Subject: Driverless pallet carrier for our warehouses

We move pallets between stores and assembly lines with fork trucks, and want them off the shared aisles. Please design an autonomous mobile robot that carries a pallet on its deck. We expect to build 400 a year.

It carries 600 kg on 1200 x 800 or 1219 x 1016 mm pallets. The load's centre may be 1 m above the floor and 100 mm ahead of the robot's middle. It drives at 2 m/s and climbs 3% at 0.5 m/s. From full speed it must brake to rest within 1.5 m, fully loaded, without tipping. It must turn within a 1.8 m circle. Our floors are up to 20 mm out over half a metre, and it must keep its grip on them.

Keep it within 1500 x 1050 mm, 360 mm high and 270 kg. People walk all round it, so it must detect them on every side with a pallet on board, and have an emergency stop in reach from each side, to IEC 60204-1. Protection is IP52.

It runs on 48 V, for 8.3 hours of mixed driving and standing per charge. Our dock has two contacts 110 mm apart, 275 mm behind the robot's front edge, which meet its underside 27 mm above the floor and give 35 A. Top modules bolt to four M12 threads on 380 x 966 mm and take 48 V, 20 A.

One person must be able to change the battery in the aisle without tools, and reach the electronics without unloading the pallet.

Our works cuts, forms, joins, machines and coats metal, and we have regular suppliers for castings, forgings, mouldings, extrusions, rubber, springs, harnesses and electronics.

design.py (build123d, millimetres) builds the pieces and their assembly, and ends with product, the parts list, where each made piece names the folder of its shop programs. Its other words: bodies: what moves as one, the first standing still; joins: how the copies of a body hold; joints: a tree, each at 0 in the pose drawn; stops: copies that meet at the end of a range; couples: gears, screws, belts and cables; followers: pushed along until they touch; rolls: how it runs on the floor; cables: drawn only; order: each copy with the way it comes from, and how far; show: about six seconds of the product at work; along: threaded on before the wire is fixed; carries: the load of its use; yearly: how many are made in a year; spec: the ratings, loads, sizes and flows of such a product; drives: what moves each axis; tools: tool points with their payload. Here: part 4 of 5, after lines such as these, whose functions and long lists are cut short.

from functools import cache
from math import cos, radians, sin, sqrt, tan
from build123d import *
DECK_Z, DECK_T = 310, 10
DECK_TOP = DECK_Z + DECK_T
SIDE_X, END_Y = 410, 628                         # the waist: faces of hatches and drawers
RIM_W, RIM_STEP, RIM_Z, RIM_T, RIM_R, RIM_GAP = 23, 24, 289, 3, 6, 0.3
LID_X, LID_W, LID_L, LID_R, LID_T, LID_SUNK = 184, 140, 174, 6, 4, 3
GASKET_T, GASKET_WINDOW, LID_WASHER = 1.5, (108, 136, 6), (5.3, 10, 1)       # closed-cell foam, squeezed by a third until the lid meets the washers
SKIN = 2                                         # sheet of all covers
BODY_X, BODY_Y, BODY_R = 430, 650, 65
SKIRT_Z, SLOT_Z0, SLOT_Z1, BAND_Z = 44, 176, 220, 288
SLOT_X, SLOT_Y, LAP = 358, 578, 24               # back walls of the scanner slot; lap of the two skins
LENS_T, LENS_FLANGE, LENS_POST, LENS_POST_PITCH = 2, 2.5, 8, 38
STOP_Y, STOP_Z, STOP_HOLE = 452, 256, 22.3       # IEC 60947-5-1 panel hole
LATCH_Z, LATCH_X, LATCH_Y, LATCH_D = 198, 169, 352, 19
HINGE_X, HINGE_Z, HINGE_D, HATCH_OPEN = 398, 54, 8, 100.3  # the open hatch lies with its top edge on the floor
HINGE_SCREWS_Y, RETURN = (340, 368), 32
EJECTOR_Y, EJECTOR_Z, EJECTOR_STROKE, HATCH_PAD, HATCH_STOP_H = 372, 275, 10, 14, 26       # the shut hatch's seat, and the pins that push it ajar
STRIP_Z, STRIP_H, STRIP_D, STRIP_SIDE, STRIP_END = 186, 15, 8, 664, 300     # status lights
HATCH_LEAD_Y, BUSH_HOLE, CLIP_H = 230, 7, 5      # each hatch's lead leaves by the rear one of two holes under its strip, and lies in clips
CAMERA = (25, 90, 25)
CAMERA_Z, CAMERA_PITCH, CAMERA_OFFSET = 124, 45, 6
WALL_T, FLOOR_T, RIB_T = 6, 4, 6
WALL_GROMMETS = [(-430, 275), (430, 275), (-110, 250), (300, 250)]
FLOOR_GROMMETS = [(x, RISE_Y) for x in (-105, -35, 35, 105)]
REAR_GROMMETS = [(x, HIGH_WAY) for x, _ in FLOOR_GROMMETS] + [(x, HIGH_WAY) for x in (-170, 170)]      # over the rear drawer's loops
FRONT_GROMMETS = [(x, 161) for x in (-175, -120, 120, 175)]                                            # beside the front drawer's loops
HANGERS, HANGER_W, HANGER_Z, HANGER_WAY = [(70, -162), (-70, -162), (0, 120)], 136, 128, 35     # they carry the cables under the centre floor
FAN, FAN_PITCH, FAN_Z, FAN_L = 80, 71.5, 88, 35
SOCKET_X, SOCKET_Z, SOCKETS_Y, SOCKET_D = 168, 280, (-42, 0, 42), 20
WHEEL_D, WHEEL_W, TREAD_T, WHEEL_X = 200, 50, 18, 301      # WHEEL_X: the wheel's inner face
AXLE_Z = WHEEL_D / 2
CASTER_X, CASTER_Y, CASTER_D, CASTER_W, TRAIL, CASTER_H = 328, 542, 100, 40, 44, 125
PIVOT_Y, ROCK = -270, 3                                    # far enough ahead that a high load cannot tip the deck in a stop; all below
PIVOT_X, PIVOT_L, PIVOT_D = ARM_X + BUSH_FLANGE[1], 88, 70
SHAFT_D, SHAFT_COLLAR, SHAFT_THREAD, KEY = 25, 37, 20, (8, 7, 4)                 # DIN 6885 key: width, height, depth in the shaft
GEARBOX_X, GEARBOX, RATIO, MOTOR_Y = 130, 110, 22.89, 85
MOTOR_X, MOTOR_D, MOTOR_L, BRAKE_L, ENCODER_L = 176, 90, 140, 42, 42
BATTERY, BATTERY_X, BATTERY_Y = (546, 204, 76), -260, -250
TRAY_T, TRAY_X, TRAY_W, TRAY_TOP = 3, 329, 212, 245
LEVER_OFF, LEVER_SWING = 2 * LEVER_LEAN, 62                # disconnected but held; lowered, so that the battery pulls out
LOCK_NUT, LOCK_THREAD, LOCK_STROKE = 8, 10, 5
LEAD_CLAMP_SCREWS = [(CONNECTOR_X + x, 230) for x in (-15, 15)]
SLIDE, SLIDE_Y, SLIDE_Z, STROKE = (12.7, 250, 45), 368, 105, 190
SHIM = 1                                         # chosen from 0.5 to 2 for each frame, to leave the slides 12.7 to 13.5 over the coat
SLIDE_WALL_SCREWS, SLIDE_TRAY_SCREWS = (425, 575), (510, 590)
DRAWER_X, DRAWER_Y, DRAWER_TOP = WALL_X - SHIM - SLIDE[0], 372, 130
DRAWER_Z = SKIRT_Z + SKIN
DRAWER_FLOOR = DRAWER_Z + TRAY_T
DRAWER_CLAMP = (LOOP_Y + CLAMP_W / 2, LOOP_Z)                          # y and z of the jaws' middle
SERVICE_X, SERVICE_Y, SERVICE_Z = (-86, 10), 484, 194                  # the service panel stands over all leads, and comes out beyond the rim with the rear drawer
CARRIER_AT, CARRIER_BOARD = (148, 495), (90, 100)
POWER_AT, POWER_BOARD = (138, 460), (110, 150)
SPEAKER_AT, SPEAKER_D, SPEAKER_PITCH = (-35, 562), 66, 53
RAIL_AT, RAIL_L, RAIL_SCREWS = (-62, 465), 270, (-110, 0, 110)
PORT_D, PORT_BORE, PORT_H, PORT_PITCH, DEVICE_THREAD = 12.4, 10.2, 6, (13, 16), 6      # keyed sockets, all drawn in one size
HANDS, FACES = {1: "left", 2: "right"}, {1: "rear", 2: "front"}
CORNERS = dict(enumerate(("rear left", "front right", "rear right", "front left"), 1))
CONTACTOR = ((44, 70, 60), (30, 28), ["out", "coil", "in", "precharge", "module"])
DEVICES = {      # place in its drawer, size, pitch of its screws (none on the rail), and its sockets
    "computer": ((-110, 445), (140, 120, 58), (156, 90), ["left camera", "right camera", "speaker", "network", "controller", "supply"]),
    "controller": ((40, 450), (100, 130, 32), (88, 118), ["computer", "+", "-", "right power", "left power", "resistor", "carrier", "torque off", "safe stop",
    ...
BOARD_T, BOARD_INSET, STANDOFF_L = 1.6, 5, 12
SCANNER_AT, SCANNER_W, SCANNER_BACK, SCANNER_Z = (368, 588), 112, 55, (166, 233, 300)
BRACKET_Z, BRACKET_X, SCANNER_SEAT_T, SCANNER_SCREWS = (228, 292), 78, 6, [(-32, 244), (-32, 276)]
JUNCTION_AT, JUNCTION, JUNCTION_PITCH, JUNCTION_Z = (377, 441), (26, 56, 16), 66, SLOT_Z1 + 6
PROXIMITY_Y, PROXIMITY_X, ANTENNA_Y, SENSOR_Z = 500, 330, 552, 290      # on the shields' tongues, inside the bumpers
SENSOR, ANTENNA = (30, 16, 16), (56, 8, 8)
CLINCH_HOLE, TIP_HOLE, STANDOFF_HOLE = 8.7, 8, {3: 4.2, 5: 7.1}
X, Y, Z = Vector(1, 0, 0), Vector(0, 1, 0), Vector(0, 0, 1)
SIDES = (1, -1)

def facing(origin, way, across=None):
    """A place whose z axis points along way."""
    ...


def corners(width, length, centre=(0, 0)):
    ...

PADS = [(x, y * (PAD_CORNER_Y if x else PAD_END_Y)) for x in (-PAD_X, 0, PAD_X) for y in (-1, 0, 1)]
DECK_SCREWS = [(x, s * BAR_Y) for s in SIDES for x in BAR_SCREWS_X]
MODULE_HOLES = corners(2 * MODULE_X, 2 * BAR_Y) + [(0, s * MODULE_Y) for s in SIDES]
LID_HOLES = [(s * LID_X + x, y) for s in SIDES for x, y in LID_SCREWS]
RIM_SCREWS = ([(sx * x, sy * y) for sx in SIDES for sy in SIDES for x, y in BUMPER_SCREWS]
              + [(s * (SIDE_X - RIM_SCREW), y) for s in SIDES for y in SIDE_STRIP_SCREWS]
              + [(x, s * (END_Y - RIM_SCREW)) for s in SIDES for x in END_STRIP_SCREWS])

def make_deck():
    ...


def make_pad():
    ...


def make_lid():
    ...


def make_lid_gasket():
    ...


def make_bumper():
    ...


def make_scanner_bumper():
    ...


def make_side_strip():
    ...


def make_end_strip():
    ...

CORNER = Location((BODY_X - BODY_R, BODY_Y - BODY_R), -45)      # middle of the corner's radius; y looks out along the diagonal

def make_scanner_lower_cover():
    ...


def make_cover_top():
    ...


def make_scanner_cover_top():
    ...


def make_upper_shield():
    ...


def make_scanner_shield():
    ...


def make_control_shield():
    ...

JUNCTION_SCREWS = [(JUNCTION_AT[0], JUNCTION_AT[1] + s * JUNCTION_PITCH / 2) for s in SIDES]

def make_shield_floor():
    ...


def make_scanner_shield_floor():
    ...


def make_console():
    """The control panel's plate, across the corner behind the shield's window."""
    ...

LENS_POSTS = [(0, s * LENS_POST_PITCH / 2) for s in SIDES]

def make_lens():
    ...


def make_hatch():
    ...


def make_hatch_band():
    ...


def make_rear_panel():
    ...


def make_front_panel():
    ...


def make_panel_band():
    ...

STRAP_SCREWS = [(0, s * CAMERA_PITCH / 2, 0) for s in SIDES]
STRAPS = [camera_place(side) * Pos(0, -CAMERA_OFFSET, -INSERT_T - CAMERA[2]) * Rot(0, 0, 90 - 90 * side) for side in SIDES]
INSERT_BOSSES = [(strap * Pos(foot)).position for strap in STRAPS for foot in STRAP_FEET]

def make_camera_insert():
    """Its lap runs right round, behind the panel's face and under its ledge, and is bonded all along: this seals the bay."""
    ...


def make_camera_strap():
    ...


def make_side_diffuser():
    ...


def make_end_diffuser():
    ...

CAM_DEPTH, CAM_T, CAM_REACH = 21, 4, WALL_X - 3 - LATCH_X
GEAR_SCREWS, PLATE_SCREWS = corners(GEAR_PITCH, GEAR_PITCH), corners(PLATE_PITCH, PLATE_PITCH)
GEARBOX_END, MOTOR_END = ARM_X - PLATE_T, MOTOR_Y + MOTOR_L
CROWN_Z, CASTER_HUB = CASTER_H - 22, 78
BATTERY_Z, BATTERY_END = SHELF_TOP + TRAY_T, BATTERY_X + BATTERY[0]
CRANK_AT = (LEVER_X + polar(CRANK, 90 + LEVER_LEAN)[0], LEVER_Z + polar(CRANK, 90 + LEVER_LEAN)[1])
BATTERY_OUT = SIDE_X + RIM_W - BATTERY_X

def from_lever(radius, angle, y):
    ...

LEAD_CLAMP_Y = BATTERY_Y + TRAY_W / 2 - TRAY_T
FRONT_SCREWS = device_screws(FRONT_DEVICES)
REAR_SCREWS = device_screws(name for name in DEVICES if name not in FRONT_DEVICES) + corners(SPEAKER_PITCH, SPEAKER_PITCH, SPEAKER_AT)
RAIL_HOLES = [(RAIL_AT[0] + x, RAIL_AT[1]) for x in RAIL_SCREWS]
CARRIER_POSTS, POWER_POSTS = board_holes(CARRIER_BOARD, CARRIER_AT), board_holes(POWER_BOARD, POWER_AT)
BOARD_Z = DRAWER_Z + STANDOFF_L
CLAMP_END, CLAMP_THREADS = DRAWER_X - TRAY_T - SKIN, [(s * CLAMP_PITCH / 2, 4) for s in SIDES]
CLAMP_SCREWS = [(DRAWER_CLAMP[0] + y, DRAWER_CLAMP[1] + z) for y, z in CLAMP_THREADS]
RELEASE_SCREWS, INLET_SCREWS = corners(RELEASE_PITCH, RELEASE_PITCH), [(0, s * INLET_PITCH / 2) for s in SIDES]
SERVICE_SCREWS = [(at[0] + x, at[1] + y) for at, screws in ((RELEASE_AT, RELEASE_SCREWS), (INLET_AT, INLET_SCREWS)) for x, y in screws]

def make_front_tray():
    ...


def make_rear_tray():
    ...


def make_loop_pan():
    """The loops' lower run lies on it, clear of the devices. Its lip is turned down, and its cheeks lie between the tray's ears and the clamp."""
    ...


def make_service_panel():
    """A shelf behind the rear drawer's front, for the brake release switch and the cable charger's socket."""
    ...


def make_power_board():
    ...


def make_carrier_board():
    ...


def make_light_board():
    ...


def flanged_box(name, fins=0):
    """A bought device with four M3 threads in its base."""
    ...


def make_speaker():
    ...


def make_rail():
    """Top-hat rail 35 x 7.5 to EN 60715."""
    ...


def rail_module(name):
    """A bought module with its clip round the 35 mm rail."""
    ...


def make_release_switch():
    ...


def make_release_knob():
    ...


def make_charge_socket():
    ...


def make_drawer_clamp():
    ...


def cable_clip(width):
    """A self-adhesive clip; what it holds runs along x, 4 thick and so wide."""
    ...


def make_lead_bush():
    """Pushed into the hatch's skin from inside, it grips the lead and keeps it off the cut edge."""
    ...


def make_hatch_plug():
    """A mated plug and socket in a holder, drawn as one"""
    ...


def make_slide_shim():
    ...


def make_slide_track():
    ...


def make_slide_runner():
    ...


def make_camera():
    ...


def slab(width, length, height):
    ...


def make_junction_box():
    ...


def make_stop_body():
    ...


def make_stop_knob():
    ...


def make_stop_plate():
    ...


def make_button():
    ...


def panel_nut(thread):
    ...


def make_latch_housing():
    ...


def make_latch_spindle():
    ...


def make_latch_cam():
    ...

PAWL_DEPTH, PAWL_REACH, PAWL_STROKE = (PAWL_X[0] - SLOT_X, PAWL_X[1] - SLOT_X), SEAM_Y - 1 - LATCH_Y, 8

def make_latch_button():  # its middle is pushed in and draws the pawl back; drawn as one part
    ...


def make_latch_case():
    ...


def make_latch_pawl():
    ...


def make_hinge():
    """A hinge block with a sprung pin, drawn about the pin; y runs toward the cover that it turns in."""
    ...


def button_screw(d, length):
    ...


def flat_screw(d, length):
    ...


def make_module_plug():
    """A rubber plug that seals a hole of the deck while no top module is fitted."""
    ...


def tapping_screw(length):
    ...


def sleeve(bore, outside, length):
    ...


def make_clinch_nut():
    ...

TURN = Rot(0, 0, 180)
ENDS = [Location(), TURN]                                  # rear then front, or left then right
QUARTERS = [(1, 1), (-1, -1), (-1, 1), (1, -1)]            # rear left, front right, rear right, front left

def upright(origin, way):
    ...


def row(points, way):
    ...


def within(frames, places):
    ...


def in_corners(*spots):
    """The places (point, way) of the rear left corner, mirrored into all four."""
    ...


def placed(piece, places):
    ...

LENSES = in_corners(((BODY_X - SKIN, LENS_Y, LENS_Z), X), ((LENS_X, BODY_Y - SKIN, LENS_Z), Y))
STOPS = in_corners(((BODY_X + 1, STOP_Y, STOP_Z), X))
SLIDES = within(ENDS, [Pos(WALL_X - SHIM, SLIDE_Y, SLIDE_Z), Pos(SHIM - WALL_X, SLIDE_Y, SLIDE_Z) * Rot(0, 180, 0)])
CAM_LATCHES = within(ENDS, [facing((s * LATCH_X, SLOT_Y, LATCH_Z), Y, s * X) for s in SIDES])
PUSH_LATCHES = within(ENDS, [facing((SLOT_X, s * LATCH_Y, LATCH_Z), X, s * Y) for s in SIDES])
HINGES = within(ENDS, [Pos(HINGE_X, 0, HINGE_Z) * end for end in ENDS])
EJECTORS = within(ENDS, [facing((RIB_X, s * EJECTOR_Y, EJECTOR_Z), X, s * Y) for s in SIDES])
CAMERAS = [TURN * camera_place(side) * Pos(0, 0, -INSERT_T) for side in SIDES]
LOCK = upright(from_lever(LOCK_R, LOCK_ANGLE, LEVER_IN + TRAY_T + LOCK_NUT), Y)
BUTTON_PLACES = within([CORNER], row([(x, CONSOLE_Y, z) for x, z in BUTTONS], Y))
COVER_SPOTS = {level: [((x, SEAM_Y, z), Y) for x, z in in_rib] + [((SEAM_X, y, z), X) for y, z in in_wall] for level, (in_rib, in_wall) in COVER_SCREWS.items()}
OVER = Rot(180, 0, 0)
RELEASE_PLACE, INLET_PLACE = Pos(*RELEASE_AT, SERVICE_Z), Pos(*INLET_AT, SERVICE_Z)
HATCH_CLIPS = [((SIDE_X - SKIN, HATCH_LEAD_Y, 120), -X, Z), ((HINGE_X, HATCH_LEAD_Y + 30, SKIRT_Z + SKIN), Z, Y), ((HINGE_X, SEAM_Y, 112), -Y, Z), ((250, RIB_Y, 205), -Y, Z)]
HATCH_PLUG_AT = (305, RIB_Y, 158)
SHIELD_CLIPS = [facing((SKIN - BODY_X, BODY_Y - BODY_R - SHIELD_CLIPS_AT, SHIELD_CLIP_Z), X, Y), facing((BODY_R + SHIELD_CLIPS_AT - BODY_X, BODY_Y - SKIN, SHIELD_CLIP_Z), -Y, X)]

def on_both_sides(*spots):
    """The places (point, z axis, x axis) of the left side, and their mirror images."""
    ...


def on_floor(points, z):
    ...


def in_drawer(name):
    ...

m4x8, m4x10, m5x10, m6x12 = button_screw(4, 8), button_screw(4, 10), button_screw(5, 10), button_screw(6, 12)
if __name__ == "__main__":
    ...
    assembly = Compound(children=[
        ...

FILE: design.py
        *placed(make_scanner_lower_cover(), ENDS),  # Scanner lower cover
        *placed(make_cover_top(), ENDS),  # Cover top
        *placed(make_scanner_cover_top(), ENDS),  # Scanner cover top
        *placed(make_clinch_nut(), within(in_corners(*COVER_SPOTS["lower"]), [Pos(0, 0, SKIN)])),  # Cover nut
        *placed(m6x12, within(in_corners(*COVER_SPOTS["lower"]), [Pos(0, 0, -WALL_T) * OVER])),  # Cover screw
        Location() * make_control_shield(),  # Control shield-1
        TURN * make_upper_shield(),  # Upper shield-1
        *placed(make_scanner_shield(), ENDS),  # Scanner shield
        *placed(make_shield_floor(), ENDS),  # Shield floor
        *placed(make_scanner_shield_floor(), ENDS),  # Scanner shield floor
        *placed(make_clinch_nut(), within(in_corners(*COVER_SPOTS["upper"]), [Pos(0, 0, SKIN)])),  # Shield nut
        *placed(m6x12, within(in_corners(*COVER_SPOTS["upper"]), [Pos(0, 0, -WALL_T) * OVER])),  # Shield screw
        CORNER * make_console(),  # Console-1
        *placed(make_button(), BUTTON_PLACES),  # Control button
        *placed(panel_nut(LATCH_D), within(BUTTON_PLACES, [Pos(0, 0, -SKIN) * OVER])),  # Button nut
        *placed(make_lens(), LENSES),  # Signal lens
        *placed(make_light_board(), within(LENSES, [Pos(0, 0, -LENS_POST - BOARD_T)])),  # Light board
        *placed(tapping_screw(9.5), within(LENSES, [Pos(*p, -LENS_POST - BOARD_T) * OVER for p in LENS_POSTS])),  # Light screw
        *placed(make_stop_plate(), [facing((sx * (BODY_X + 0.5), sy * STOP_Y, STOP_Z), sy * X, sy * Y) for sx, sy in QUARTERS]),  # Stop plate
        *placed(make_stop_body(), STOPS),  # Stop body
        *placed(make_stop_knob(), STOPS),  # Stop knob
        *placed(panel_nut(22), within(STOPS, [Pos(0, 0, -1 - SKIN) * OVER])),  # Stop nut
        *placed(sleeve(3, STANDOFF_HOLE[3], JUNCTION_Z - SLOT_Z1), in_corners(*[((*p, SLOT_Z1), Z) for p in JUNCTION_SCREWS])),  # Junction standoff
        *placed(make_junction_box(), [Pos(sx * JUNCTION_AT[0], sy * JUNCTION_AT[1], JUNCTION_Z) * ENDS[sy < 0] for sx, sy in QUARTERS]),  # Junction box
        *placed(button_screw(3, 8), in_corners(*[((*p, JUNCTION_Z + 3), Z) for p in JUNCTION_SCREWS])),  # Junction screw
        *placed(slab(*SENSOR), in_corners(((BODY_X, PROXIMITY_Y, SENSOR_Z + SENSOR[1] / 2), X), ((PROXIMITY_X, BODY_Y, SENSOR_Z + SENSOR[1] / 2), Y))),  # Proximity sensor
        *placed(slab(*ANTENNA), [upright((s * BODY_X, ANTENNA_Y, SENSOR_Z + ANTENNA[1] / 2), s * X) for s in SIDES]),  # Antenna
        *placed(cable_clip(7), within(ENDS, SHIELD_CLIPS)),  # Shield clip
        # Drawers
        *placed(make_slide_shim(), SLIDES),  # Slide shim
        *placed(make_slide_track(), SLIDES),  # Slide track
        *placed(make_slide_runner(), SLIDES),  # Slide runner
        *placed(m4x10, within(SLIDES, row([(SHIM + WALL_T, y - SLIDE_Y, 0) for y in SLIDE_WALL_SCREWS], X))),  # Track screw
        *placed(m4x10, within(SLIDES, row([(-SLIDE[0] - TRAY_T, y - SLIDE_Y, 0) for y in SLIDE_TRAY_SCREWS], -X))),  # Runner screw
        Location() * make_rear_tray(),  # Rear tray-1
        TURN * make_front_tray(),  # Front tray-1
        Location() * make_rear_panel(),  # Rear panel-1
        TURN * make_front_panel(),  # Front panel-1
        *placed(make_panel_band(), ENDS),  # Panel band
        *placed(slab(STRIP_END - 10, 10, 1.5), within(ENDS, row([(0, SLOT_Y, STRIP_Z)], Y))),  # End light strip
        *placed(make_end_diffuser(), within(ENDS, [Pos(0, SLOT_Y, STRIP_Z)])),  # End diffuser
        *placed(make_latch_housing(), CAM_LATCHES),  # Latch housing
        *placed(make_latch_spindle(), CAM_LATCHES),  # Latch spindle
        *placed(panel_nut(LATCH_D), within(CAM_LATCHES, [Pos(0, 0, -SKIN) * OVER])),  # Latch nut
        *placed(make_latch_cam(), CAM_LATCHES),  # Latch cam
        *placed(m5x10, within(CAM_LATCHES, [Pos(0, 0, -CAM_DEPTH - CAM_T) * OVER])),  # Cam screw
        TURN * make_camera_insert(),  # Camera insert-1
        *placed(make_camera(), CAMERAS),  # Depth camera
        *placed(make_camera_strap(), within([TURN], STRAPS)),  # Camera strap
        *placed(button_screw(3, 5), within([TURN], within(STRAPS, [Pos(0, y, -SKIN) * OVER for _, y, _ in STRAP_SCREWS]))),  # Camera screw
        *placed(tapping_screw(13), within([TURN], row([foot - SKIN * Y for foot in INSERT_BOSSES], -Y))),  # Strap screw
        in_drawer("computer") * flanged_box("computer", 13),  # Computer-1
        in_drawer("controller") * flanged_box("controller", 9),  # Motor controller-1
        in_drawer("braking resistor") * flanged_box("braking resistor"),  # Braking resistor-1
        TURN * Pos(*CARRIER_AT, BOARD_Z) * make_carrier_board(),  # Carrier board-1
        Pos(*POWER_AT, BOARD_Z) * make_power_board(),  # Power board-1
        *placed(sleeve(3, STANDOFF_HOLE[3], STANDOFF_L), on_floor(POWER_POSTS, DRAWER_Z) + within([TURN], on_floor(CARRIER_POSTS, DRAWER_Z))),  # Board standoff
        *placed(button_screw(3, 6), on_floor(POWER_POSTS, BOARD_Z + BOARD_T) + within([TURN], on_floor(CARRIER_POSTS, BOARD_Z + BOARD_T))),  # Board screw
        in_drawer("router") * flanged_box("router"),  # Router-1
        *placed(flanged_box("first contactor"), [in_drawer("first contactor"), in_drawer("second contactor")]),  # Contactor
        in_drawer("charge contactor") * flanged_box("charge contactor"),  # Charge contactor-1
        in_drawer("main fuse") * flanged_box("main fuse"),  # Main fuse-1
        in_drawer("precharge") * flanged_box("precharge"),  # Precharge resistor-1
        Pos(*SPEAKER_AT, DRAWER_FLOOR) * make_speaker(),  # Speaker-1
        *placed(flat_screw(3, 8), within(on_floor(REAR_SCREWS, DRAWER_Z) + within([TURN], on_floor(FRONT_SCREWS, DRAWER_Z)), [OVER])),  # Device screw
        Pos(*RAIL_AT, DRAWER_FLOOR) * make_rail(),  # Mounting rail-1
        *placed(button_screw(3, 5), on_floor(RAIL_HOLES, DRAWER_FLOOR + 1)),  # Rail screw
        in_drawer("PLC") * rail_module("PLC"),  # Safety PLC-1
        in_drawer("precharge relay") * rail_module("precharge relay"),  # Precharge relay-1
        in_drawer("module contactor") * rail_module("module contactor"),  # Module contactor-1
        in_drawer("breaker") * rail_module("breaker"),  # Breaker-1
        in_drawer("converter") * rail_module("converter"),  # Converter-1
        Location() * make_service_panel(),  # Service panel-1
        RELEASE_PLACE * make_release_switch(),  # Brake release switch-1
        RELEASE_PLACE * make_release_knob(),  # Brake release knob-1
        INLET_PLACE * make_charge_socket(),  # Charge socket-1
        *placed(m4x10, on_floor(SERVICE_SCREWS, SERVICE_Z + TRAY_T)),  # Service screw
        *placed(make_loop_pan(), ENDS),  # Loop pan
        *placed(make_drawer_clamp(), within(ENDS, [Pos(0, *DRAWER_CLAMP)])),  # Drawer clamp
        *placed(button_screw(4, 12), within(ENDS, [upright((s * DRAWER_X, *p), s * X) for s in SIDES for p in CLAMP_SCREWS])),  # Drawer clamp screw
        # Hatches
        *placed(make_hatch(), ENDS),  # Hatch
        *placed(make_hatch_band(), ENDS),  # Hatch band
        *placed(slab(STRIP_SIDE - 10, 10, 1.5), within(ENDS, row([(SLOT_X, 0, STRIP_Z)], X))),  # Side light strip
        *placed(make_side_diffuser(), within(ENDS, [Location((SLOT_X, 0, STRIP_Z), -90)])),  # Side diffuser
        *placed(make_latch_button(), PUSH_LATCHES),  # Latch button
        *placed(make_latch_case(), PUSH_LATCHES),  # Latch case
        *placed(make_latch_pawl(), PUSH_LATCHES),  # Latch pawl
        *placed(make_hinge(), HINGES),  # Hinge
        *placed(m4x8, within(HINGES, row([(0, y, SKIRT_Z - HINGE_Z) for y in HINGE_SCREWS_Y], -Z))),  # Hinge screw
        *placed(make_lead_bush(), on_both_sides(((SLOT_X, HATCH_LEAD_Y, STRIP_Z), -X, Y))),  # Lead bush
        *placed(cable_clip(4), on_both_sides(*HATCH_CLIPS)),  # Lead clip
        *placed(make_hatch_plug(), on_both_sides((HATCH_PLUG_AT, -Y, X))),  # Hatch plug
        # Deck
        Location() * make_deck(),  # Deck-1
        *placed(make_bumper(), ENDS),  # Bumper
        *placed(make_scanner_bumper(), ENDS),  # Scanner bumper
        *placed(make_side_strip(), within(ENDS, [Location((SIDE_X, 0), -90)])),  # Side strip
        *placed(make_end_strip(), within(ENDS, [Pos(0, END_Y)])),  # End strip
        *placed(m4x8, row([(*p, DECK_Z - RIM_T) for p in RIM_SCREWS], -Z)),  # Rim screw
        *placed(flat_screw(8, 25), on_floor(DECK_SCREWS, DECK_TOP)),  # Deck screw
        *placed(make_module_plug(), on_floor(MODULE_HOLES, DECK_Z + 1)),  # Module plug
        *placed(make_lid_gasket(), on_floor([(s * LID_X, 0) for s in SIDES], DECK_TOP - LID_SUNK)),  # Lid gasket
        *placed(sleeve(*LID_WASHER), on_floor(LID_HOLES, DECK_TOP - LID_SUNK)),  # Lid washer
        *placed(make_lid(), on_floor([(s * LID_X, 0) for s in SIDES], DECK_TOP - LID_SUNK + LID_WASHER[2])),  # Lid
        *placed(flat_screw(4, 12), on_floor(LID_HOLES, DECK_TOP - LID_SUNK + LID_WASHER[2] + LID_T)),  # Lid screw
        *placed(make_pad(), on_floor(PADS, DECK_TOP)),  # Pad
    ])


# ======================================================================= Product
GREY, FRAME, BLACK, ZINC = "#5c6268 paint", "#3a3e42 paint", "#1c1c1e plastic", "zinc steel"      # covers: RAL 7011
STEEL, SHEET = "mild steel S235", "steel DC01"
MADE = [
    (STEEL, FRAME, ["Chassis wall", "Bulkhead", "Rear bulkhead", "Centre floor", "Cable hanger", "Rear bay floor", "Front bay floor", "Rib", "Corner wall", "Scanner corner wall", "Corner floor",
                    "Caster seat", "Gusset", "Shelf", "Outrigger", "Deck bar", "Spine", "Socket plate", "Pivot tie", "Bogie stop", "Hatch stop", "Header",
                    "Latch keeper", "Clamp lug", "Loop roof"]),
    ("structural steel S355", FRAME, ["Pivot boss"]),
    ("alloy steel 42CrMo4", "steel", ["Pivot pin", "Drive shaft"]),
    ("steel C45", ZINC, ["Pivot washer", "Bearing cap", "Wheel hub"]),
    ("structural steel S355", "blackened steel", ["Inner spacer", "Outer spacer"]),
    ("ductile iron", "#2d2f31 paint", ["Left bogie arm", "Right bogie arm"]),
    ("cast iron", "#c9cbcd paint", ["Wheel core"]),
    ("rubber", "#0a7a45 rubber", ["Tread"]),
    (STEEL, ZINC, ["Gearbox plate", "Battery tray", "Battery lever", "Lever grip", "Scanner seat", "Scanner bracket", "Camera strap", "Loop pan"]),
    ("stainless steel 304", "stainless steel", ["Slide shim"]),
    (SHEET, GREY, ["Lower cover", "Scanner lower cover", "Cover top", "Scanner cover top", "Upper shield", "Control shield", "Scanner shield", "Shield floor",
                   "Scanner shield floor", "Console", "Rear panel", "Front panel", "Panel band", "Rear tray", "Front tray", "Hatch", "Hatch band", "Service panel"]),
    ("aluminium 6061-T6", "#9b9ea1 anodised aluminium", ["Deck"]),
    ("aluminium 6061-T6", "#c8cacc anodised aluminium", ["Lid"]),
    ("PC-ABS", BLACK, ["Bumper", "Scanner bumper"]),
    ("PVC", BLACK, ["Side strip", "End strip"]),
    ("rubber NBR", "#2a2a2c rubber", ["Pad"]),
    ("foam", "black rubber", ["Lid gasket"]),
    ("PC", "white plastic", ["Signal lens"]),
    ("PC", "#35b4e8 plastic", ["Side diffuser", "End diffuser"]),
    ("PC-ABS", "#5c6268 plastic", ["Camera insert"]),
    ("acetal (POM)", BLACK, ["Insulator"]),
    ("copper", "nickel", ["Charging contact"]),
    ("FR4", "green", ["Power board", "Carrier board", "Light board"]),
]
STANDARD = {      # wheel bolts and pivot screws take 90 N m, and the locknuts 60; screws that meet only metal are set with medium threadlocker, and those in or on plastic go in dry
    "ISO7380 M3x5": ["Rail screw", "Camera screw"], "ISO7380 M3x6": ["Board screw"], "ISO7380 M3x8": ["Junction screw"], "ISO7380 M4x8": ["Hinge screw", "Rim screw"],
    "ISO7380 M4x10": ["Track screw", "Runner screw", "Insulator screw", "Fan screw", "Service screw"], "ISO7380 M4x12": ["Drawer clamp screw"],
    "ISO7380 M5x8": ["Terminal screw", "Bracket screw"],
    "ISO7380 M5x10": ["Contact screw", "Scanner screw", "Cam screw", "Lead clamp screw"], "ISO7380 M5x16": ["Socket screw"], "ISO7380 M6x12": ["Buffer screw", "Cover screw", "Shield screw"],
    "ISO4762 M5x12": ["Bay clamp screw"], "ISO4762 M8x16": ["Caster screw"], "ISO4762 M8x20": ["Gearbox screw"], "ISO10642 M3x8": ["Device screw"],
    "ISO10642 M4x10": ["Tray screw", "Seat screw"], "ISO10642 M4x12": ["Lid screw"], "ISO10642 M6x20": ["Cap screw", "Plate screw"], "ISO10642 M8x25": ["Deck screw"],
    "ISO7089 M5": ["Lid washer"], "ISO7089 M10": ["Wheel washer"], "TAPPING 2.9x9.5": ["Light screw"], "TAPPING 2.9x13": ["Strap screw"],
    "ISO2338 6x16": ["Gearbox dowel"], "FOOT 10x4": ["Hatch pad"],
    "CLINCH M6": ["Cover nut", "Shield nut"], "STANDOFF M3x6": ["Junction standoff"], "STANDOFF M3x12": ["Board standoff"], "STANDOFF M5x8": ["Lever stop", "Lever pivot"],
}
BRIGHT = ("Deck screw", "Lid screw")             # plated, as their heads lie in the deck's face


def thread(male, d, pitch, start, way, length):
    return {"male": male, "d": d, "pitch": pitch, "from": list(start), "to": list(Vector(start) + way * length)}


def bought(name, material, finish, grams, *threads):
    return {"bought": name, "material": material, "finish": finish, "grams": grams, **({"threads": list(threads)} if threads else {})}


def feet(pitch):
    return [thread(False, 3, 0.5, (*p, 0), Z, DEVICE_THREAD) for p in corners(*pitch)]


ORIGIN = (0, 0, 0)
DRIVE = ("gear motor: brushless servo 48 V 750 W with Hall sensors, hypoid gearbox 22.89:1, spring brake 24 V 4 N m with varistor and feedback switch, "
         "safety encoder 1024 lines with two outputs")
CASTER = "swivel castor 100 x 40, polyurethane, sealed bearings, 350 kg"
BALL_BEARING, SCANNER = "ball bearing 6306-2RS, 30 x 72 x 19", "safety laser scanner 275 deg with Ethernet, 24 V 7 W"
STOP_SWITCH, RUNNERS = "emergency stop switch 22 mm, two NC contacts, 24 V", "three-quarter telescopic ball slide 250 with lever disconnect, stroke 190, 35 kg"
CAM_LATCH, PUSH_LATCH, PLUNGER = "quarter-turn latch 19 mm with detent, slotted", "push latch 19 mm with sprung pawl", "index plunger M10 x 1, sprung pin 5"
EJECTOR, RELEASE = "long-stroke spring plunger M12 x 43, stroke 10, 7 to 20 N", "six-pole changeover cam switch 60 V DC 10 A with detent, panel mount"
FOAM_STRIP, GLAND = "self-adhesive EPDM foam strip", "sealing grommet IP54 for seven leads of 2 to 10, 44 hole"
BOUGHT = {
    "Gearbox housing": bought(DRIVE, "aluminium", "#8d9195 paint", 2600, *[thread(False, 6, 1, (GEARBOX_END, *p), -X, 14) for p in PLATE_SCREWS]),
    "Gearbox output": bought(DRIVE, "steel", "steel", 1100),
    "Gearbox pinion": bought(DRIVE, "steel", "steel", 190),
    "Motor housing": bought(DRIVE, "aluminium", "black paint", 1100),
    "Motor stator": bought(DRIVE, "steel", "copper", 2100),
    "Motor rotor": bought(DRIVE, "steel", "steel", 1200),
    "Motor bearing": bought(DRIVE, "steel", "steel", 45),
    "Brake magnet": bought(DRIVE, "steel", ZINC, 1100),
    "Brake disc": bought(DRIVE, "steel", "blackened steel", 90),
    "Encoder": bought(DRIVE, "PA6", BLACK, 140),
    "Encoder disc": bought(DRIVE, "aluminium", "aluminium", 10),
    "Caster plate": bought(CASTER, "steel", ZINC, 480),
    "Caster fork": bought(CASTER, "steel", ZINC, 850),
    "Caster hub": bought(CASTER, "aluminium", "aluminium", 450),
    "Caster tread": bought(CASTER, "polyurethane", "#96524a plastic", 150),
    "Bearing inner ring": bought(BALL_BEARING, "steel", "steel", 120),
    "Bearing outer ring": bought(BALL_BEARING, "steel", "steel", 230),
    "Wheel bolt": bought("hexagon bolt DIN 933 M10 x 25, 12.9", "steel", "blackened steel", 26, thread(True, 10, 1.5, ORIGIN, -Z, 25)),
    "Pivot screw": bought("hexagon bolt DIN 933 M14 x 30, 8.8", "steel", ZINC, 58, thread(True, 14, 2, ORIGIN, -Z, 30)),
    "Pivot bush": bought("flanged sintered bronze bush 35 x 41 x 28", "bronze", "bronze", 85),
    "Lip seal": bought("shaft seal 40 x 52 x 7", "rubber NBR", "black rubber", 8),
    "Gearbox key": bought("parallel key DIN 6885 A 8 x 7 x 56", "steel", "steel", 24),
    "Hub key": bought("parallel key DIN 6885 A 8 x 7 x 25", "steel", "steel", 10),
    "Hub washer": bought("hardened washer DIN 6340, 21 x 50 x 6", "steel", "blackened steel", 75),
    "Tab washer": bought("tab washer MB4", "steel", "steel", 4),
    "Locknut": bought("shaft locknut KM4, M20 x 1", "steel", "steel", 19, thread(False, SHAFT_THREAD, 1, ORIGIN, X, 6)),
    "Buffer": bought("hollow rubber buffer 30 x 40 with steel base", "rubber NR", "black rubber", 35),
    "Wall grommet": bought(GLAND + " in 6 mm", "rubber EPDM", "black rubber", 10),
    "Bulkhead grommet": bought(GLAND + " in 4 mm", "rubber EPDM", "black rubber", 9),
    "Floor grommet": bought(GLAND + " in 4 mm", "rubber EPDM", "black rubber", 9),
    "Hanger grommet": bought("grommet 38 for a 44 hole in 4 mm", "rubber EPDM", "black rubber", 7),
    "Corner grommet": bought("grommet 16 for a 22 hole in 4 mm", "rubber EPDM", "black rubber", 2),
    "Scanner grommet": bought("grommet 16 for a 22 hole in 10 mm", "rubber EPDM", "black rubber", 3),
    "Fan": bought("filter fan 80 x 35 with mat and guard, IP54, 24 V 2 W", "PBT", BLACK, 130, *[thread(False, 4, 0.7, (*p, 0), Z, 10) for p in corners(FAN_PITCH, FAN_PITCH)]),
    "Outlet filter": bought("self-adhesive open-cell filter mat 224 x 76 x 5", "foam", "black rubber", 4),
    "Side seal": bought(FOAM_STRIP + " 6 x 5.5", "foam", "black rubber", 2),
    "Top seal": bought(FOAM_STRIP + " 10 x 5.5", "foam", "black rubber", 4),
    "Sill seal": bought(FOAM_STRIP + " 8 x 3", "foam", "black rubber", 2),
    "Module plug": bought("blanking plug for a 13.5 hole", "rubber EPDM", "black rubber", 1),
    "Bay clamp": bought("strain relief bar with foam-lined jaws, 432 long", "aluminium", "aluminium", 220),
    "Drawer clamp": bought("strain relief bar with foam-lined jaws, 399 long", "aluminium", "aluminium", 200,
                           *[thread(False, 4, 0.7, (s * CLAMP_END, *p), -s * X, 9) for s in SIDES for p in CLAMP_THREADS]),
    "Lead clamp": bought("split cable clamp for three leads of 5 to 9, with M5 inserts", "PA6", BLACK, 40,
                         *[thread(False, 5, 0.8, (x, LEAD_CLAMP_Y, z), -Y, 10) for x, z in LEAD_CLAMP_SCREWS]),
    "Lead bush": bought("strain relief bush for a lead of 4, 7 hole in 2 mm", "rubber EPDM", "black rubber", 0.4),
    "Lead clip": bought("self-adhesive cable clip for a lead of 4", "PA6", BLACK, 0.6),
    "Shield clip": bought("self-adhesive cable clip for two leads of 3 to 4", "PA6", BLACK, 0.7),
    "Hatch plug": bought("in-line plug and socket M8, IP67, 24 V, in a self-adhesive holder", "PA6", BLACK, 12),
    "Ejector body": bought(EJECTOR, "steel", "blackened steel", 22, thread(True, 12, 1.75, ORIGIN, -Z, 43)),
    "Ejector pin": bought(EJECTOR, "acetal (POM)", "white plastic", 1),
    "Module socket": bought("circular panel socket M20 for top modules, 48 V", "brass", "nickel", 60, thread(True, SOCKET_D, 1.5, ORIGIN, -Z, 12)),
    "Socket nut": bought("panel nut M20 x 1.5", "brass", "nickel", 7, thread(False, SOCKET_D, 1.5, ORIGIN, Z, 4)),
    "Cable lug": bought("crimp cable lug 10 mm2, M5", "copper", "tin", 6),
    "Battery": bought("lithium NMC battery pack 47.7 V 34.2 Ah with protection circuit, fuse, thermistor, pilot-switched output and CAN", "aluminium", "#26282b paint", 14000,
                      *[thread(False, 5, 0.8, (CRANK_AT[0], BATTERY_Y + s * BATTERY[1] / 2, CRANK_AT[1]), -s * Y, 12) for s in SIDES]),
    "Battery socket": bought("blind-mate battery connector 48 V 160 A with guide pins, pilot and CAN contacts, side cable exit", "PA6", "#1f4f9c plastic", 260),
    "Battery pin": bought("shoulder screw 6 x 8, M5", "steel", "blackened steel", 6, thread(True, 5, 0.8, ORIGIN, -Z, 8)),
    "Lock nut": bought("weld nut DIN 929 M10 x 1", "steel", ZINC, 9, thread(False, 10, 1, ORIGIN, -Z, LOCK_NUT)),
    "Lock body": bought(PLUNGER, "steel", "blackened steel", 19, thread(True, 10, 1, ORIGIN, -Z, LOCK_THREAD)),
    "Lock pin": bought(PLUNGER, "steel", "#c0281e plastic", 9),
    "Scanner housing": bought(SCANNER, "aluminium", "#e8c400 paint", 950, *[thread(False, 5, 0.8, (s * SCANNER_W / 2, *p), -s * X, 10) for s in SIDES for p in SCANNER_SCREWS]),
    "Scanner hood": bought(SCANNER, "PC", "#0b0b0c plastic", 200),
    "Control button": bought("lit push button 19 mm, contacts 60 V, lamp 24 V", "stainless steel", "white plastic", 18, thread(True, LATCH_D, 1, ORIGIN, -Z, 14)),
    "Button nut": bought("panel nut M19 x 1", "brass", "nickel", 6, thread(False, LATCH_D, 1, ORIGIN, Z, 4)),
    "Stop plate": bought("yellow legend plate for a 22 mm emergency stop", "PVC", "#e6bd1a plastic", 3),
    "Stop body": bought(STOP_SWITCH, "PA6", "#e6bd1a plastic", 22, thread(True, 22, 1, ORIGIN, -Z, 14)),
    "Stop knob": bought(STOP_SWITCH, "PA6", "#e8332a plastic", 9),
    "Stop nut": bought("panel nut M22 x 1", "PA6", BLACK, 2, thread(False, 22, 1, ORIGIN, Z, 4)),
    "Junction box": bought("sensor junction box with plug, 24 V", "PBT", BLACK, 45),
    "Slide track": bought(RUNNERS, "steel", ZINC, 170, *[thread(False, 4, 0.7, (0, y - SLIDE_Y, 0), -X, 5) for y in SLIDE_WALL_SCREWS]),
    "Slide runner": bought(RUNNERS, "steel", ZINC, 110, *[thread(False, 4, 0.7, (-SLIDE[0], y - SLIDE_Y, 0), X, 7.6) for y in SLIDE_TRAY_SCREWS]),
    "End light strip": bought("RGB LED strip 24 V 3 W, 290 long", "FR4", "white plastic", 8),
    "Side light strip": bought("RGB LED strip 24 V 6 W, 654 long", "FR4", "white plastic", 18),
    "Latch housing": bought(CAM_LATCH, "zinc", "chrome", 28, thread(True, LATCH_D, 1, ORIGIN, -Z, 16)),
    "Latch spindle": bought(CAM_LATCH, "zinc", "chrome", 20, thread(False, 5, 0.8, (0, 0, 0.2 - CAM_DEPTH - CAM_T), Z, 13)),
    "Latch nut": bought("panel nut M19 x 1", "brass", "nickel", 6, thread(False, LATCH_D, 1, ORIGIN, Z, 4)),
    "Latch cam": bought("straight cam for a quarter-turn latch, square 8", "steel", ZINC, 21),
    "Latch button": bought("screw-in button for a push latch, M19 x 1", "PA6", "#6d747a plastic", 6, thread(True, LATCH_D, 1, ORIGIN, -Z, 10)),
    "Latch case": bought(PUSH_LATCH, "PA6", BLACK, 22, thread(False, LATCH_D, 1, (0, 0, -SKIN), -Z, 9)),
    "Latch pawl": bought(PUSH_LATCH, "zinc", ZINC, 20),
    "Hinge": bought("releasable hinge with sprung pin 8", "steel", ZINC, 90, *[thread(False, 4, 0.7, (0, y, SKIRT_Z + SKIN - HINGE_Z), Z, 8) for y in HINGE_SCREWS_Y]),

    "Depth camera": bought("stereo depth camera 90 x 25 x 25, USB 5 V 2 W", "aluminium", "#121315 paint", 72,
                           *[thread(False, 3, 0.5, (0, y - CAMERA_OFFSET, -CAMERA[2]), Z, 5) for _, y, _ in STRAP_SCREWS]),
    "Computer": bought("fanless industrial computer 24 V 45 W", "aluminium", "#2f3b52 paint", 1400, *feet(DEVICES["computer"][2])),
    "Motor controller": bought("two-channel brushless motor controller 48 V, 2 x 60 A peak, with 24 V logic supply, brake chopper, safe stop ramp (SS1) and safe torque off",
                               "aluminium", "#1f4f9c paint", 520, *feet(DEVICES["controller"][2])),
    "Braking resistor": bought("aluminium-clad braking resistor 1.2 ohm 100 W, 5 kJ a pulse, with thermal switch", "aluminium", "aluminium", 160, *feet(DEVICES["braking resistor"][2])),
    "Router": bought("dual-band Wi-Fi router with Ethernet switch, 24 V 6 W", "aluminium", "#7d8288 paint", 290, *feet(DEVICES["router"][2])),
    "Speaker": bought("loudspeaker 66 mm, 8 ohm 10 W", "steel", BLACK, 160, *feet((SPEAKER_PITCH, SPEAKER_PITCH))),
    "Mounting rail": bought("top-hat rail EN 60715 35 x 7.5, 270 long, punched for M3", "steel", ZINC, 90),
    "Safety PLC": bought("safety PLC with two-pole outputs, and speed and ramp monitor (SS1) for two encoders, 24 V 8 W, rail clip", "PC", "#e8c400 plastic", 620),
    "Contactor": bought("safety contactor 48 V DC 150 A with mirror contact, coil 24 V", "PA6", "#d5d7d9 plastic", 430, *feet(CONTACTOR[1])),
    "Charge contactor": bought("two-pole contactor 60 V DC 63 A with mirror contact, coil 24 V", "PA6", "#d5d7d9 plastic", 380, *feet(CONTACTOR[1])),
    "Main fuse": bought("covered battery distribution block with bolt-down fuse 125 A 58 V", "PBT", BLACK, 190, *feet(CONTACTOR[1])),
    "Precharge resistor": bought("aluminium-clad resistor 22 ohm 50 W with thermal fuse", "aluminium", "brass", 45, *feet(DEVICES["precharge"][2])),
    "Precharge relay": bought("force-guided relay 60 V DC 6 A with mirror contact, coil 24 V, rail clip", "PA6", "#d5d7d9 plastic", 110),
    "Module contactor": bought("contactor 60 V DC 32 A with mirror contact, coil 24 V, rail clip", "PA6", "#d5d7d9 plastic", 290),
    "Breaker": bought("electronic circuit breaker 24 V, five channels of 0.5 to 6 A, rail clip", "PC", "#9a9da0 plastic", 170),
    "Brake release switch": bought(RELEASE, "PA6", "#d5d7d9 plastic", 150, *[thread(False, 4, 0.7, (*p, 0), -Z, 10) for p in RELEASE_SCREWS]),
    "Brake release knob": bought(RELEASE, "PA6", BLACK, 10),
    "Charge socket": bought("finger-proof keyed socket for a cable charger, 60 V 16 A, panel mount", "PA6", "#9a9da0 plastic", 80,
                            *[thread(False, 4, 0.7, (*p, 0), -Z, 10) for p in INLET_SCREWS]),
    "Converter": bought("DC-DC converter 48 V to 24 V 10 A, rail clip", "aluminium", "aluminium", 600),
    "Proximity sensor": bought("infrared proximity sensor 24 V 0.3 W", "ABS", BLACK, 10),
    "Antenna": bought("adhesive dual-band Wi-Fi antenna", "ABS", BLACK, 9),
}


def c(piece, *numbers):
    """Names of some copies of a piece."""
    return [f"{piece}-{number}" for number in numbers or (1,)]


def share(piece, count, k):
    """The k-th set, from 1, of count copies."""
    return c(piece, *range(count * (k - 1) + 1, count * k + 1))


def sets(k, **counts):
    """The k-th set of each of several pieces."""
    return [name for piece, count in counts.items() for name in share(piece.replace("_", " "), count, k)]


def handed(piece, k):
    """The copy in corner k of a piece whose mirror image stands in the scanner corners."""
    return f"{piece}-{k}" if k < 3 else f"Scanner {piece.lower()}-{k - 2}"


ARMS = {1: "Left bogie arm-1", 2: "Right bogie arm-1"}
SHIELDS = {1: "Control shield-1", 2: "Upper shield-1", 3: "Scanner shield-1", 4: "Scanner shield-2"}
FRONT_CASTER, REAR_CASTER = {1: 4, 2: 2}, {1: 1, 2: 3}         # by side
HATCH_CORNERS, ANTENNAS = {1: (1, 4), 2: (2, 3)}, {1: ["Antenna-1"], 3: ["Antenna-2"]}
TRAYS, PANELS = {1: "Rear tray-1", 2: "Front tray-1"}, {1: "Rear panel-1", 2: "Front panel-1"}
BULKHEADS, BULKHEAD_GROMMETS = {1: "Rear bulkhead-1", 2: "Bulkhead-1"}, share("Bulkhead grommet", len(REAR_GROMMETS + FRONT_GROMMETS), 1)
BAY_GROMMETS = {1: BULKHEAD_GROMMETS[:len(REAR_GROMMETS)], 2: BULKHEAD_GROMMETS[len(REAR_GROMMETS):]}
ON_RAIL = ["Safety PLC-1", "Precharge relay-1", "Module contactor-1", "Breaker-1", "Converter-1"]
ON_TRAY = {1: ["Router-1", "Speaker-1", *c("Contactor", 1, 2), "Charge contactor-1", "Main fuse-1", "Precharge resistor-1"],
           2: ["Computer-1", "Motor controller-1", "Braking resistor-1"]}
TRAY_FIXINGS = {1: share("Device screw", len(REAR_SCREWS), 1), 2: c("Device screw", *range(len(REAR_SCREWS) + 1, len(REAR_SCREWS + FRONT_SCREWS) + 1))}
DRAWER_GEAR = {1: ["Power board-1", "Mounting rail-1", *ON_RAIL, *share("Rail screw", 3, 1), "Service panel-1", "Brake release switch-1", "Charge socket-1",
                   *share("Service screw", len(SERVICE_SCREWS), 1)],
               2: ["Carrier board-1", "Camera insert-1", *sets(1, Depth_camera=2, Camera_strap=2, Camera_screw=4, Strap_screw=4)]}
RATED, PEAK, TOP_SPEED, PAYLOAD = 34, 100, 2000, 600           # N m at the wheel, mm/s, kg


def joint(name, kind, on, at, axis, **more):
    return {"name": name, "type": kind, "on": on, "moves": name, "at": list(at), "axis": list(axis), **more}


# ---- What moves
bodies, joints, stops, couples, drives, followers = {"chassis": ["Chassis wall-1"]}, [], [], [], [], []
for k, s in zip(HANDS, SIDES):
    bogie, wheel, rotor, hatch = (f"{HANDS[k]} {part}" for part in ("bogie", "wheel", "rotor", "hatch"))
    bodies[bogie] = [ARMS[k], *sets(FRONT_CASTER[k], Caster_plate=1, Caster_screw=4),
                     *sets(k, Pivot_bush=2, Bearing_outer_ring=2, Outer_spacer=1, Bearing_cap=1, Cap_screw=4, Lip_seal=1, Gearbox_plate=1, Gearbox_dowel=1, Plate_screw=4, Gearbox_screw=4,
                           Gearbox_housing=1, Motor_housing=1, Motor_stator=1, Motor_bearing=2, Brake_magnet=1, Encoder=1)]
    bodies[wheel] = sets(k, Drive_shaft=1, Bearing_inner_ring=2, Inner_spacer=1, Gearbox_key=1, Hub_key=1, Wheel_hub=1, Hub_washer=1, Tab_washer=1, Locknut=1, Wheel_core=1, Tread=1,
                         Wheel_washer=4, Wheel_bolt=4, Gearbox_output=1)
    bodies[rotor] = sets(k, Motor_rotor=1, Gearbox_pinion=1, Brake_disc=1, Encoder_disc=1)
    bodies[hatch] = sets(k, Hatch=1, Hatch_band=1, Side_light_strip=1, Side_diffuser=1, Latch_button=2, Latch_case=2, Hinge=2, Hinge_screw=4, Lead_bush=1) + share("Lead clip", 4, k)[:2]
    joints += [joint(bogie, "hinge", "chassis", (s * (PIVOT_X + PIVOT_L / 2), PIVOT_Y, AXLE_Z), X, range=[-ROCK, ROCK], holds_by="load"),      # the floor sets it
               joint(wheel, "hinge", bogie, (s * (WHEEL_X + WHEEL_W / 2), 0, AXLE_Z), X),
               joint(rotor, "hinge", bogie, (s * MOTOR_X, MOTOR_Y + MOTOR_L / 2, AXLE_Z), Y)]
    stops += [{"joint": bogie, "at": at, "between": [ARMS[k], buffer]} for at, buffer in zip((-ROCK, ROCK), share("Buffer", 2, k))]
    couples.append({"follows": rotor, "drive": wheel, "ratio": RATIO, "between": sets(k, Gearbox_pinion=1, Gearbox_output=1), "unit": True})
    drives.append({"joint": wheel, "by": sets(k, Motor_stator=1, Motor_rotor=1), "rated": RATED, "peak": PEAK, "speed": round(TOP_SPEED / (WHEEL_D / 2) / radians(1)), "brake": True})
    pawls = {f"{hatch} pawl {j}": PAWL_STROKE for j in (1, 2)}
    joints.append(joint(hatch, "hinge", "chassis", (s * HINGE_X, 0, HINGE_Z), s * Y, range=[0, HATCH_OPEN], after=pawls, holds_by=[f"Latch pawl-{2 * k - 1}", f"Rib-{k}"]))
    for pawl, number in zip(pawls, (2 * k - 1, 2 * k)):
        bodies[pawl], place = c("Latch pawl", number), Plane(PUSH_LATCHES[number - 1])
        joints.append(joint(pawl, "slide", hatch, place.origin, -place.x_dir, range=[0, PAWL_STROKE], holds_by=sets(number, Latch_pawl=1, Latch_case=1)))
        ejector = pawl.replace("pawl", "ejector")
        bodies[ejector] = c("Ejector pin", number)
        joints.append(joint(ejector, "slide", "chassis", EJECTORS[number - 1].position, s * X, range=[-1, EJECTOR_STROKE], holds_by=sets(number, Ejector_pin=1, Ejector_body=1)))
        followers.append({"joint": ejector, "between": [f"Ejector pin-{number}", f"Hatch band-{k}"], "toward": 1})
    stops.append({"joint": hatch, "at": 0, "between": [f"Hatch band-{k}", f"Hatch pad-{2 * k}"]})
    drawer, cams = f"{FACES[k]} drawer", {f"{FACES[k]} latch {j}": 90 for j in (1, 2)}
    bodies[drawer] = [TRAYS[k], PANELS[k], *DRAWER_GEAR[k], *ON_TRAY[k], *TRAY_FIXINGS[k],
                      *sets(k, Panel_band=1, End_light_strip=1, End_diffuser=1, Latch_housing=2, Latch_nut=2, Slide_runner=2, Runner_screw=4, Board_standoff=4, Board_screw=4,
                            Loop_pan=1, Drawer_clamp=1, Drawer_clamp_screw=4)]
    joints.append(joint(drawer, "slide", "chassis", (0, s * END_Y, SLIDE_Z), s * Y, range=[0, STROKE], after=cams))
    for cam, number, hand in zip(cams, (2 * k - 1, 2 * k), SIDES):
        bodies[cam] = sets(number, Latch_spindle=1, Latch_cam=1, Cam_screw=1)
        joints.append(joint(cam, "hinge", drawer, CAM_LATCHES[number - 1].position, s * hand * Y, range=[0, 90], holds_by=sets(number, Latch_spindle=1, Latch_housing=1)))
for k, (sx, sy) in zip(CORNERS, QUARTERS):
    swivel, roller, knob = (f"{CORNERS[k]} {part}" for part in ("swivel", "caster wheel", "stop button"))
    bodies[swivel], bodies[roller], bodies[knob] = c("Caster fork", k), sets(k, Caster_hub=1, Caster_tread=1), c("Stop knob", k)
    joints += [joint(swivel, "hinge", "chassis" if sy > 0 else f"{HANDS[1 if sx > 0 else 2]} bogie", (sx * CASTER_X, sy * CASTER_Y, CROWN_Z), Z),
               joint(roller, "hinge", swivel, (sx * CASTER_X, sy * CASTER_Y + TRAIL, CASTER_D / 2), X),
               joint(knob, "slide", "chassis", STOPS[k - 1].position, -sx * X, range=[0, 4], holds_by=sets(k, Stop_knob=1, Stop_body=1))]
bodies.update({"battery": ["Battery-1", *c("Battery pin", 1, 2)], "battery lever": [*c("Battery lever", 1, 2), "Lever grip-1", "Lock nut-1", "Lock body-1"], "lock pin": ["Lock pin-1"],
               "brake release": ["Brake release knob-1"]})
LEFT_OPEN = {"left hatch pawl 1": PAWL_STROKE, "left hatch pawl 2": PAWL_STROKE, "left hatch": HATCH_OPEN}
joints += [joint("battery lever", "hinge", "chassis", from_lever(0, 0, 0), Y, range=[0, LEVER_SWING], after={**LEFT_OPEN, "lock pin": LOCK_STROKE}, holds_by=["Lock pin-1", "Battery tray-1"]),
           joint("lock pin", "slide", "battery lever", LOCK.position, Y, range=[0, LOCK_STROKE], holds_by=["Lock pin-1", "Lock body-1"]),
           joint("battery", "slide", "chassis", (0, BATTERY_Y, BATTERY_Z), X, range=[0, BATTERY_OUT], comes_out=True, after={**LEFT_OPEN, "lock pin": LOCK_STROKE, "battery lever": LEVER_SWING}),
           joint("brake release", "hinge", "rear drawer", RELEASE_PLACE.position, Z, range=[0, 60], holds_by=["Brake release knob-1", "Brake release switch-1"])]
stops += [{"joint": "battery lever", "at": at, "between": ["Battery lever-1", "Lever stop-1"]} for at in (0, LEVER_SWING)]
followers.append({"joint": "battery", "between": ["Battery pin-1", "Battery lever-1"], "pushed": True})

# ---- Joins
joins = []


def join(how, piece, *others):
    joins.extend([piece, other, how] for other in others)


join("weld", "Spine-1", *BULKHEADS.values())
join("weld", "Pivot tie-1", *c("Pivot boss", 1, 2))
join("weld", "Centre floor-1", *BULKHEADS.values(), *share("Cable hanger", len(HANGERS), 1))
join("snap", "Centre floor-1", *share("Floor grommet", len(FLOOR_GROMMETS), 1))
join("weld", "Rear panel-1", "Service panel-1")
join("weld", "Console-1", "Shield floor-1")
join("weld", "Battery lever-1", "Lock nut-1")
join("weld", "Lever grip-1", *c("Battery lever", 1, 2))
join("press", "Battery tray-1", "Lever stop-1", *c("Lever pivot", 1, 2))
join("glue", "Front panel-1", "Camera insert-1")
join("clamp", "Mounting rail-1", *ON_RAIL)
join("glue", "Deck-1", *share("Pad", len(PADS), 1))
join("press", "Deck-1", *share("Module plug", len(MODULE_HOLES), 1))
BAY_FLOORS = {1: "Rear bay floor-1", 2: "Front bay floor-1"}
for k in range(1, len(HANGERS) + 1):
    join("snap", f"Cable hanger-{k}", *share("Hanger grommet", 2, k))
for k in HANDS:
    join("weld", f"Chassis wall-{k}", *BULKHEADS.values(), *c("Deck bar", 1, 2), "Centre floor-1", "Rear bay floor-1", "Front bay floor-1",
         *c("Header", 1, 2), *c("Latch keeper", k, 5 - k), *c("Clamp lug", k, 5 - k), *sets(k, Pivot_boss=1, Shelf=1, Outrigger=1, Socket_plate=1, Caster_seat=1, Bogie_stop=1))
    join("glue", f"Chassis wall-{k}", *c("Side seal", k, 5 - k))
    join("glue", f"Header-{k}", f"Top seal-{k}")
    join("glue", BAY_FLOORS[k], *sets(k, Sill_seal=1, Outlet_filter=1))
    for number, corner in zip((2 * k - 1, 2 * k), HATCH_CORNERS[k]):
        join("weld", f"Rib-{corner}", f"Hatch stop-{number}")
        join("glue", f"Hatch stop-{number}", f"Hatch pad-{number}")
    join("weld", f"Caster seat-{k}", *share("Gusset", 2, k))
    join("weld", f"Shelf-{k}", f"Rib-{FRONT_CASTER[k]}", f"Bogie stop-{k}")
    join("weld", f"Corner floor-{REAR_CASTER[k]}", *share("Gusset", 2, k))
    join("press", f"Pivot boss-{k}", f"Pivot pin-{k}")
    join("press", ARMS[k], *sets(k, Pivot_bush=2, Gearbox_dowel=1))
    join("press", f"Drive shaft-{k}", *share("Bearing inner ring", 2, k))
    join("press", f"Bearing cap-{k}", f"Lip seal-{k}")
    join("overmould", f"Tread-{k}", f"Wheel core-{k}")
    join("snap", f"Chassis wall-{k}", *share("Wall grommet", len(WALL_GROMMETS), k))
    join("snap", BULKHEADS[k], *BAY_GROMMETS[k])
    join("weld", f"Loop roof-{k}", *share("Clamp lug", 2, k))
    join("weld", PANELS[k], TRAYS[k], f"Panel band-{k}")
    join("press", TRAYS[k], *share("Board standoff", 4, k))
    join("glue", PANELS[k], *sets(k, End_light_strip=1, End_diffuser=1))
    join("weld", f"Hatch-{k}", f"Hatch band-{k}")
    *on_hatch, on_cover, on_rib = share("Lead clip", 4, k)
    join("glue", f"Hatch-{k}", *sets(k, Side_light_strip=1, Side_diffuser=1), *on_hatch)
    join("press", f"Hatch-{k}", f"Lead bush-{k}")
    join("glue", handed("Lower cover", REAR_CASTER[k]), on_cover)
    join("glue", f"Rib-{REAR_CASTER[k]}", on_rib, f"Hatch plug-{k}")
    join("glue", f"Scanner shield-{k}", *share("Shield clip", 2, k))
for k, (sx, sy) in zip(CORNERS, QUARTERS):
    join("weld", f"Chassis wall-{1 if sx > 0 else 2}", f"Rib-{k}", f"Corner floor-{k}", handed("Corner wall", k))
    join("weld", handed("Corner wall", k), f"Rib-{k}", f"Corner floor-{k}", f"Deck bar-{1 if sy > 0 else 2}")
    join("snap", handed("Corner wall", k), f"Corner grommet-{k}", *[f"Scanner grommet-{k - 2}"] * (k > 2))
    join("weld", handed("Lower cover", k), handed("Cover top", k))
    join("press", handed("Lower cover", k), *share("Cover nut", 4, k))
    join("weld", SHIELDS[k], handed("Shield floor", k))
    join("press", SHIELDS[k], *share("Shield nut", 4, k))
    join("press", handed("Shield floor", k), *share("Junction standoff", 2, k))
    join("glue", SHIELDS[k], *sets(k, Signal_lens=2, Proximity_sensor=2), *ANTENNAS.get(k, []))


# ---- Order of assembly
def put(copies, way=None, travel=60):
    copies = [copies] if isinstance(copies, str) else copies
    return {"put": copies, **({"from": list(way), "travel": travel} if way else {})}


def led(copies, *moves):
    return {"put": [copies] if isinstance(copies, str) else copies, "path": [list(move) for move in moves]}


def group(name, *steps):
    return {"group": name, "steps": list(steps)}


def chassis_steps():
    yield from (put("Centre floor-1"), put(share("Cable hanger", len(HANGERS), 1), -Z), put(BULKHEADS[1], Y), put(BULKHEADS[2], -Y), put("Spine-1", Z), put("Chassis wall-1", X),
                put("Pivot boss-1", X, 100), put("Pivot tie-1", -X), put("Pivot boss-2", -X), put("Chassis wall-2", -X, 100), put(list(BAY_FLOORS.values()), -Z), put(c("Header", 1, 2), Z))
    for k, s in zip(HANDS, SIDES):
        out = s * X
        yield from (put(sets(k, Caster_seat=1, Outrigger=1, Shelf=1), out, 200), put(sets(k, Gusset=2, Bogie_stop=1), out, 200), put(c("Rib", *HATCH_CORNERS[k]), out, 200),
                    put(c("Corner floor", *HATCH_CORNERS[k]), out, 200), put([handed("Corner wall", j) for j in HATCH_CORNERS[k]], out, 200), put(share("Hatch stop", 2, k), out),
                    put(c("Latch keeper", k, 5 - k) + c("Clamp lug", k, 5 - k), -out, 30), led(f"Socket plate-{k}", -10 * out, 100 * Z))
    yield from (put(c("Loop roof", 1, 2), Z, 100), put(c("Deck bar", 1, 2), Z))
    for k, s in zip(HANDS, SIDES):
        yield from (put(f"Pivot pin-{k}", s * X, 200), put(share("Buffer", 2, k), -Z, 160), put(share("Buffer screw", 2, k), -Z, 160),
                    put(share("Wall grommet", len(WALL_GROMMETS), k), -s * X, 30), put(BAY_GROMMETS[k], s * Y, 30),
                    put(f"Fan-{k}", -Z, 120), put(share("Fan screw", 4, k), s * Y, 280), put(f"Outlet filter-{k}", -Z), put(f"Sill seal-{k}", s * Y), put(sets(k, Side_seal=2), s * Y, 80),
                    put(f"Top seal-{k}", s * Y), put(f"Bay clamp-{k}", s * Y, 130), put(share("Bay clamp screw", 2, k), Z, 80))
    yield from (put(share("Hanger grommet", 2 * len(HANGERS), 1), Y, 30), put(share("Floor grommet", len(FLOOR_GROMMETS), 1), Z, 30), put(share("Module socket", 6, 1), Z),
                *[led(share("Socket nut", 3, k), -30 * Z, -90 * s * X, 120 * Z) for k, s in zip(HANDS, SIDES)],
                group("charging plate", put("Insulator-1"), put(c("Charging contact", 1, 2), -Z), put(share("Contact screw", 4, 1), Z), put(c("Cable lug", 1, 2), Z), put(c("Terminal screw", 1, 2), Z)),
                put("@charging plate", -Z), put(share("Insulator screw", 4, 1), -Z))


def caster_steps(k):
    return put(sets(k, Caster_plate=1, Caster_fork=1, Caster_hub=1, Caster_tread=1), -Z, 140), put(share("Caster screw", 4, k), -Z, 130)
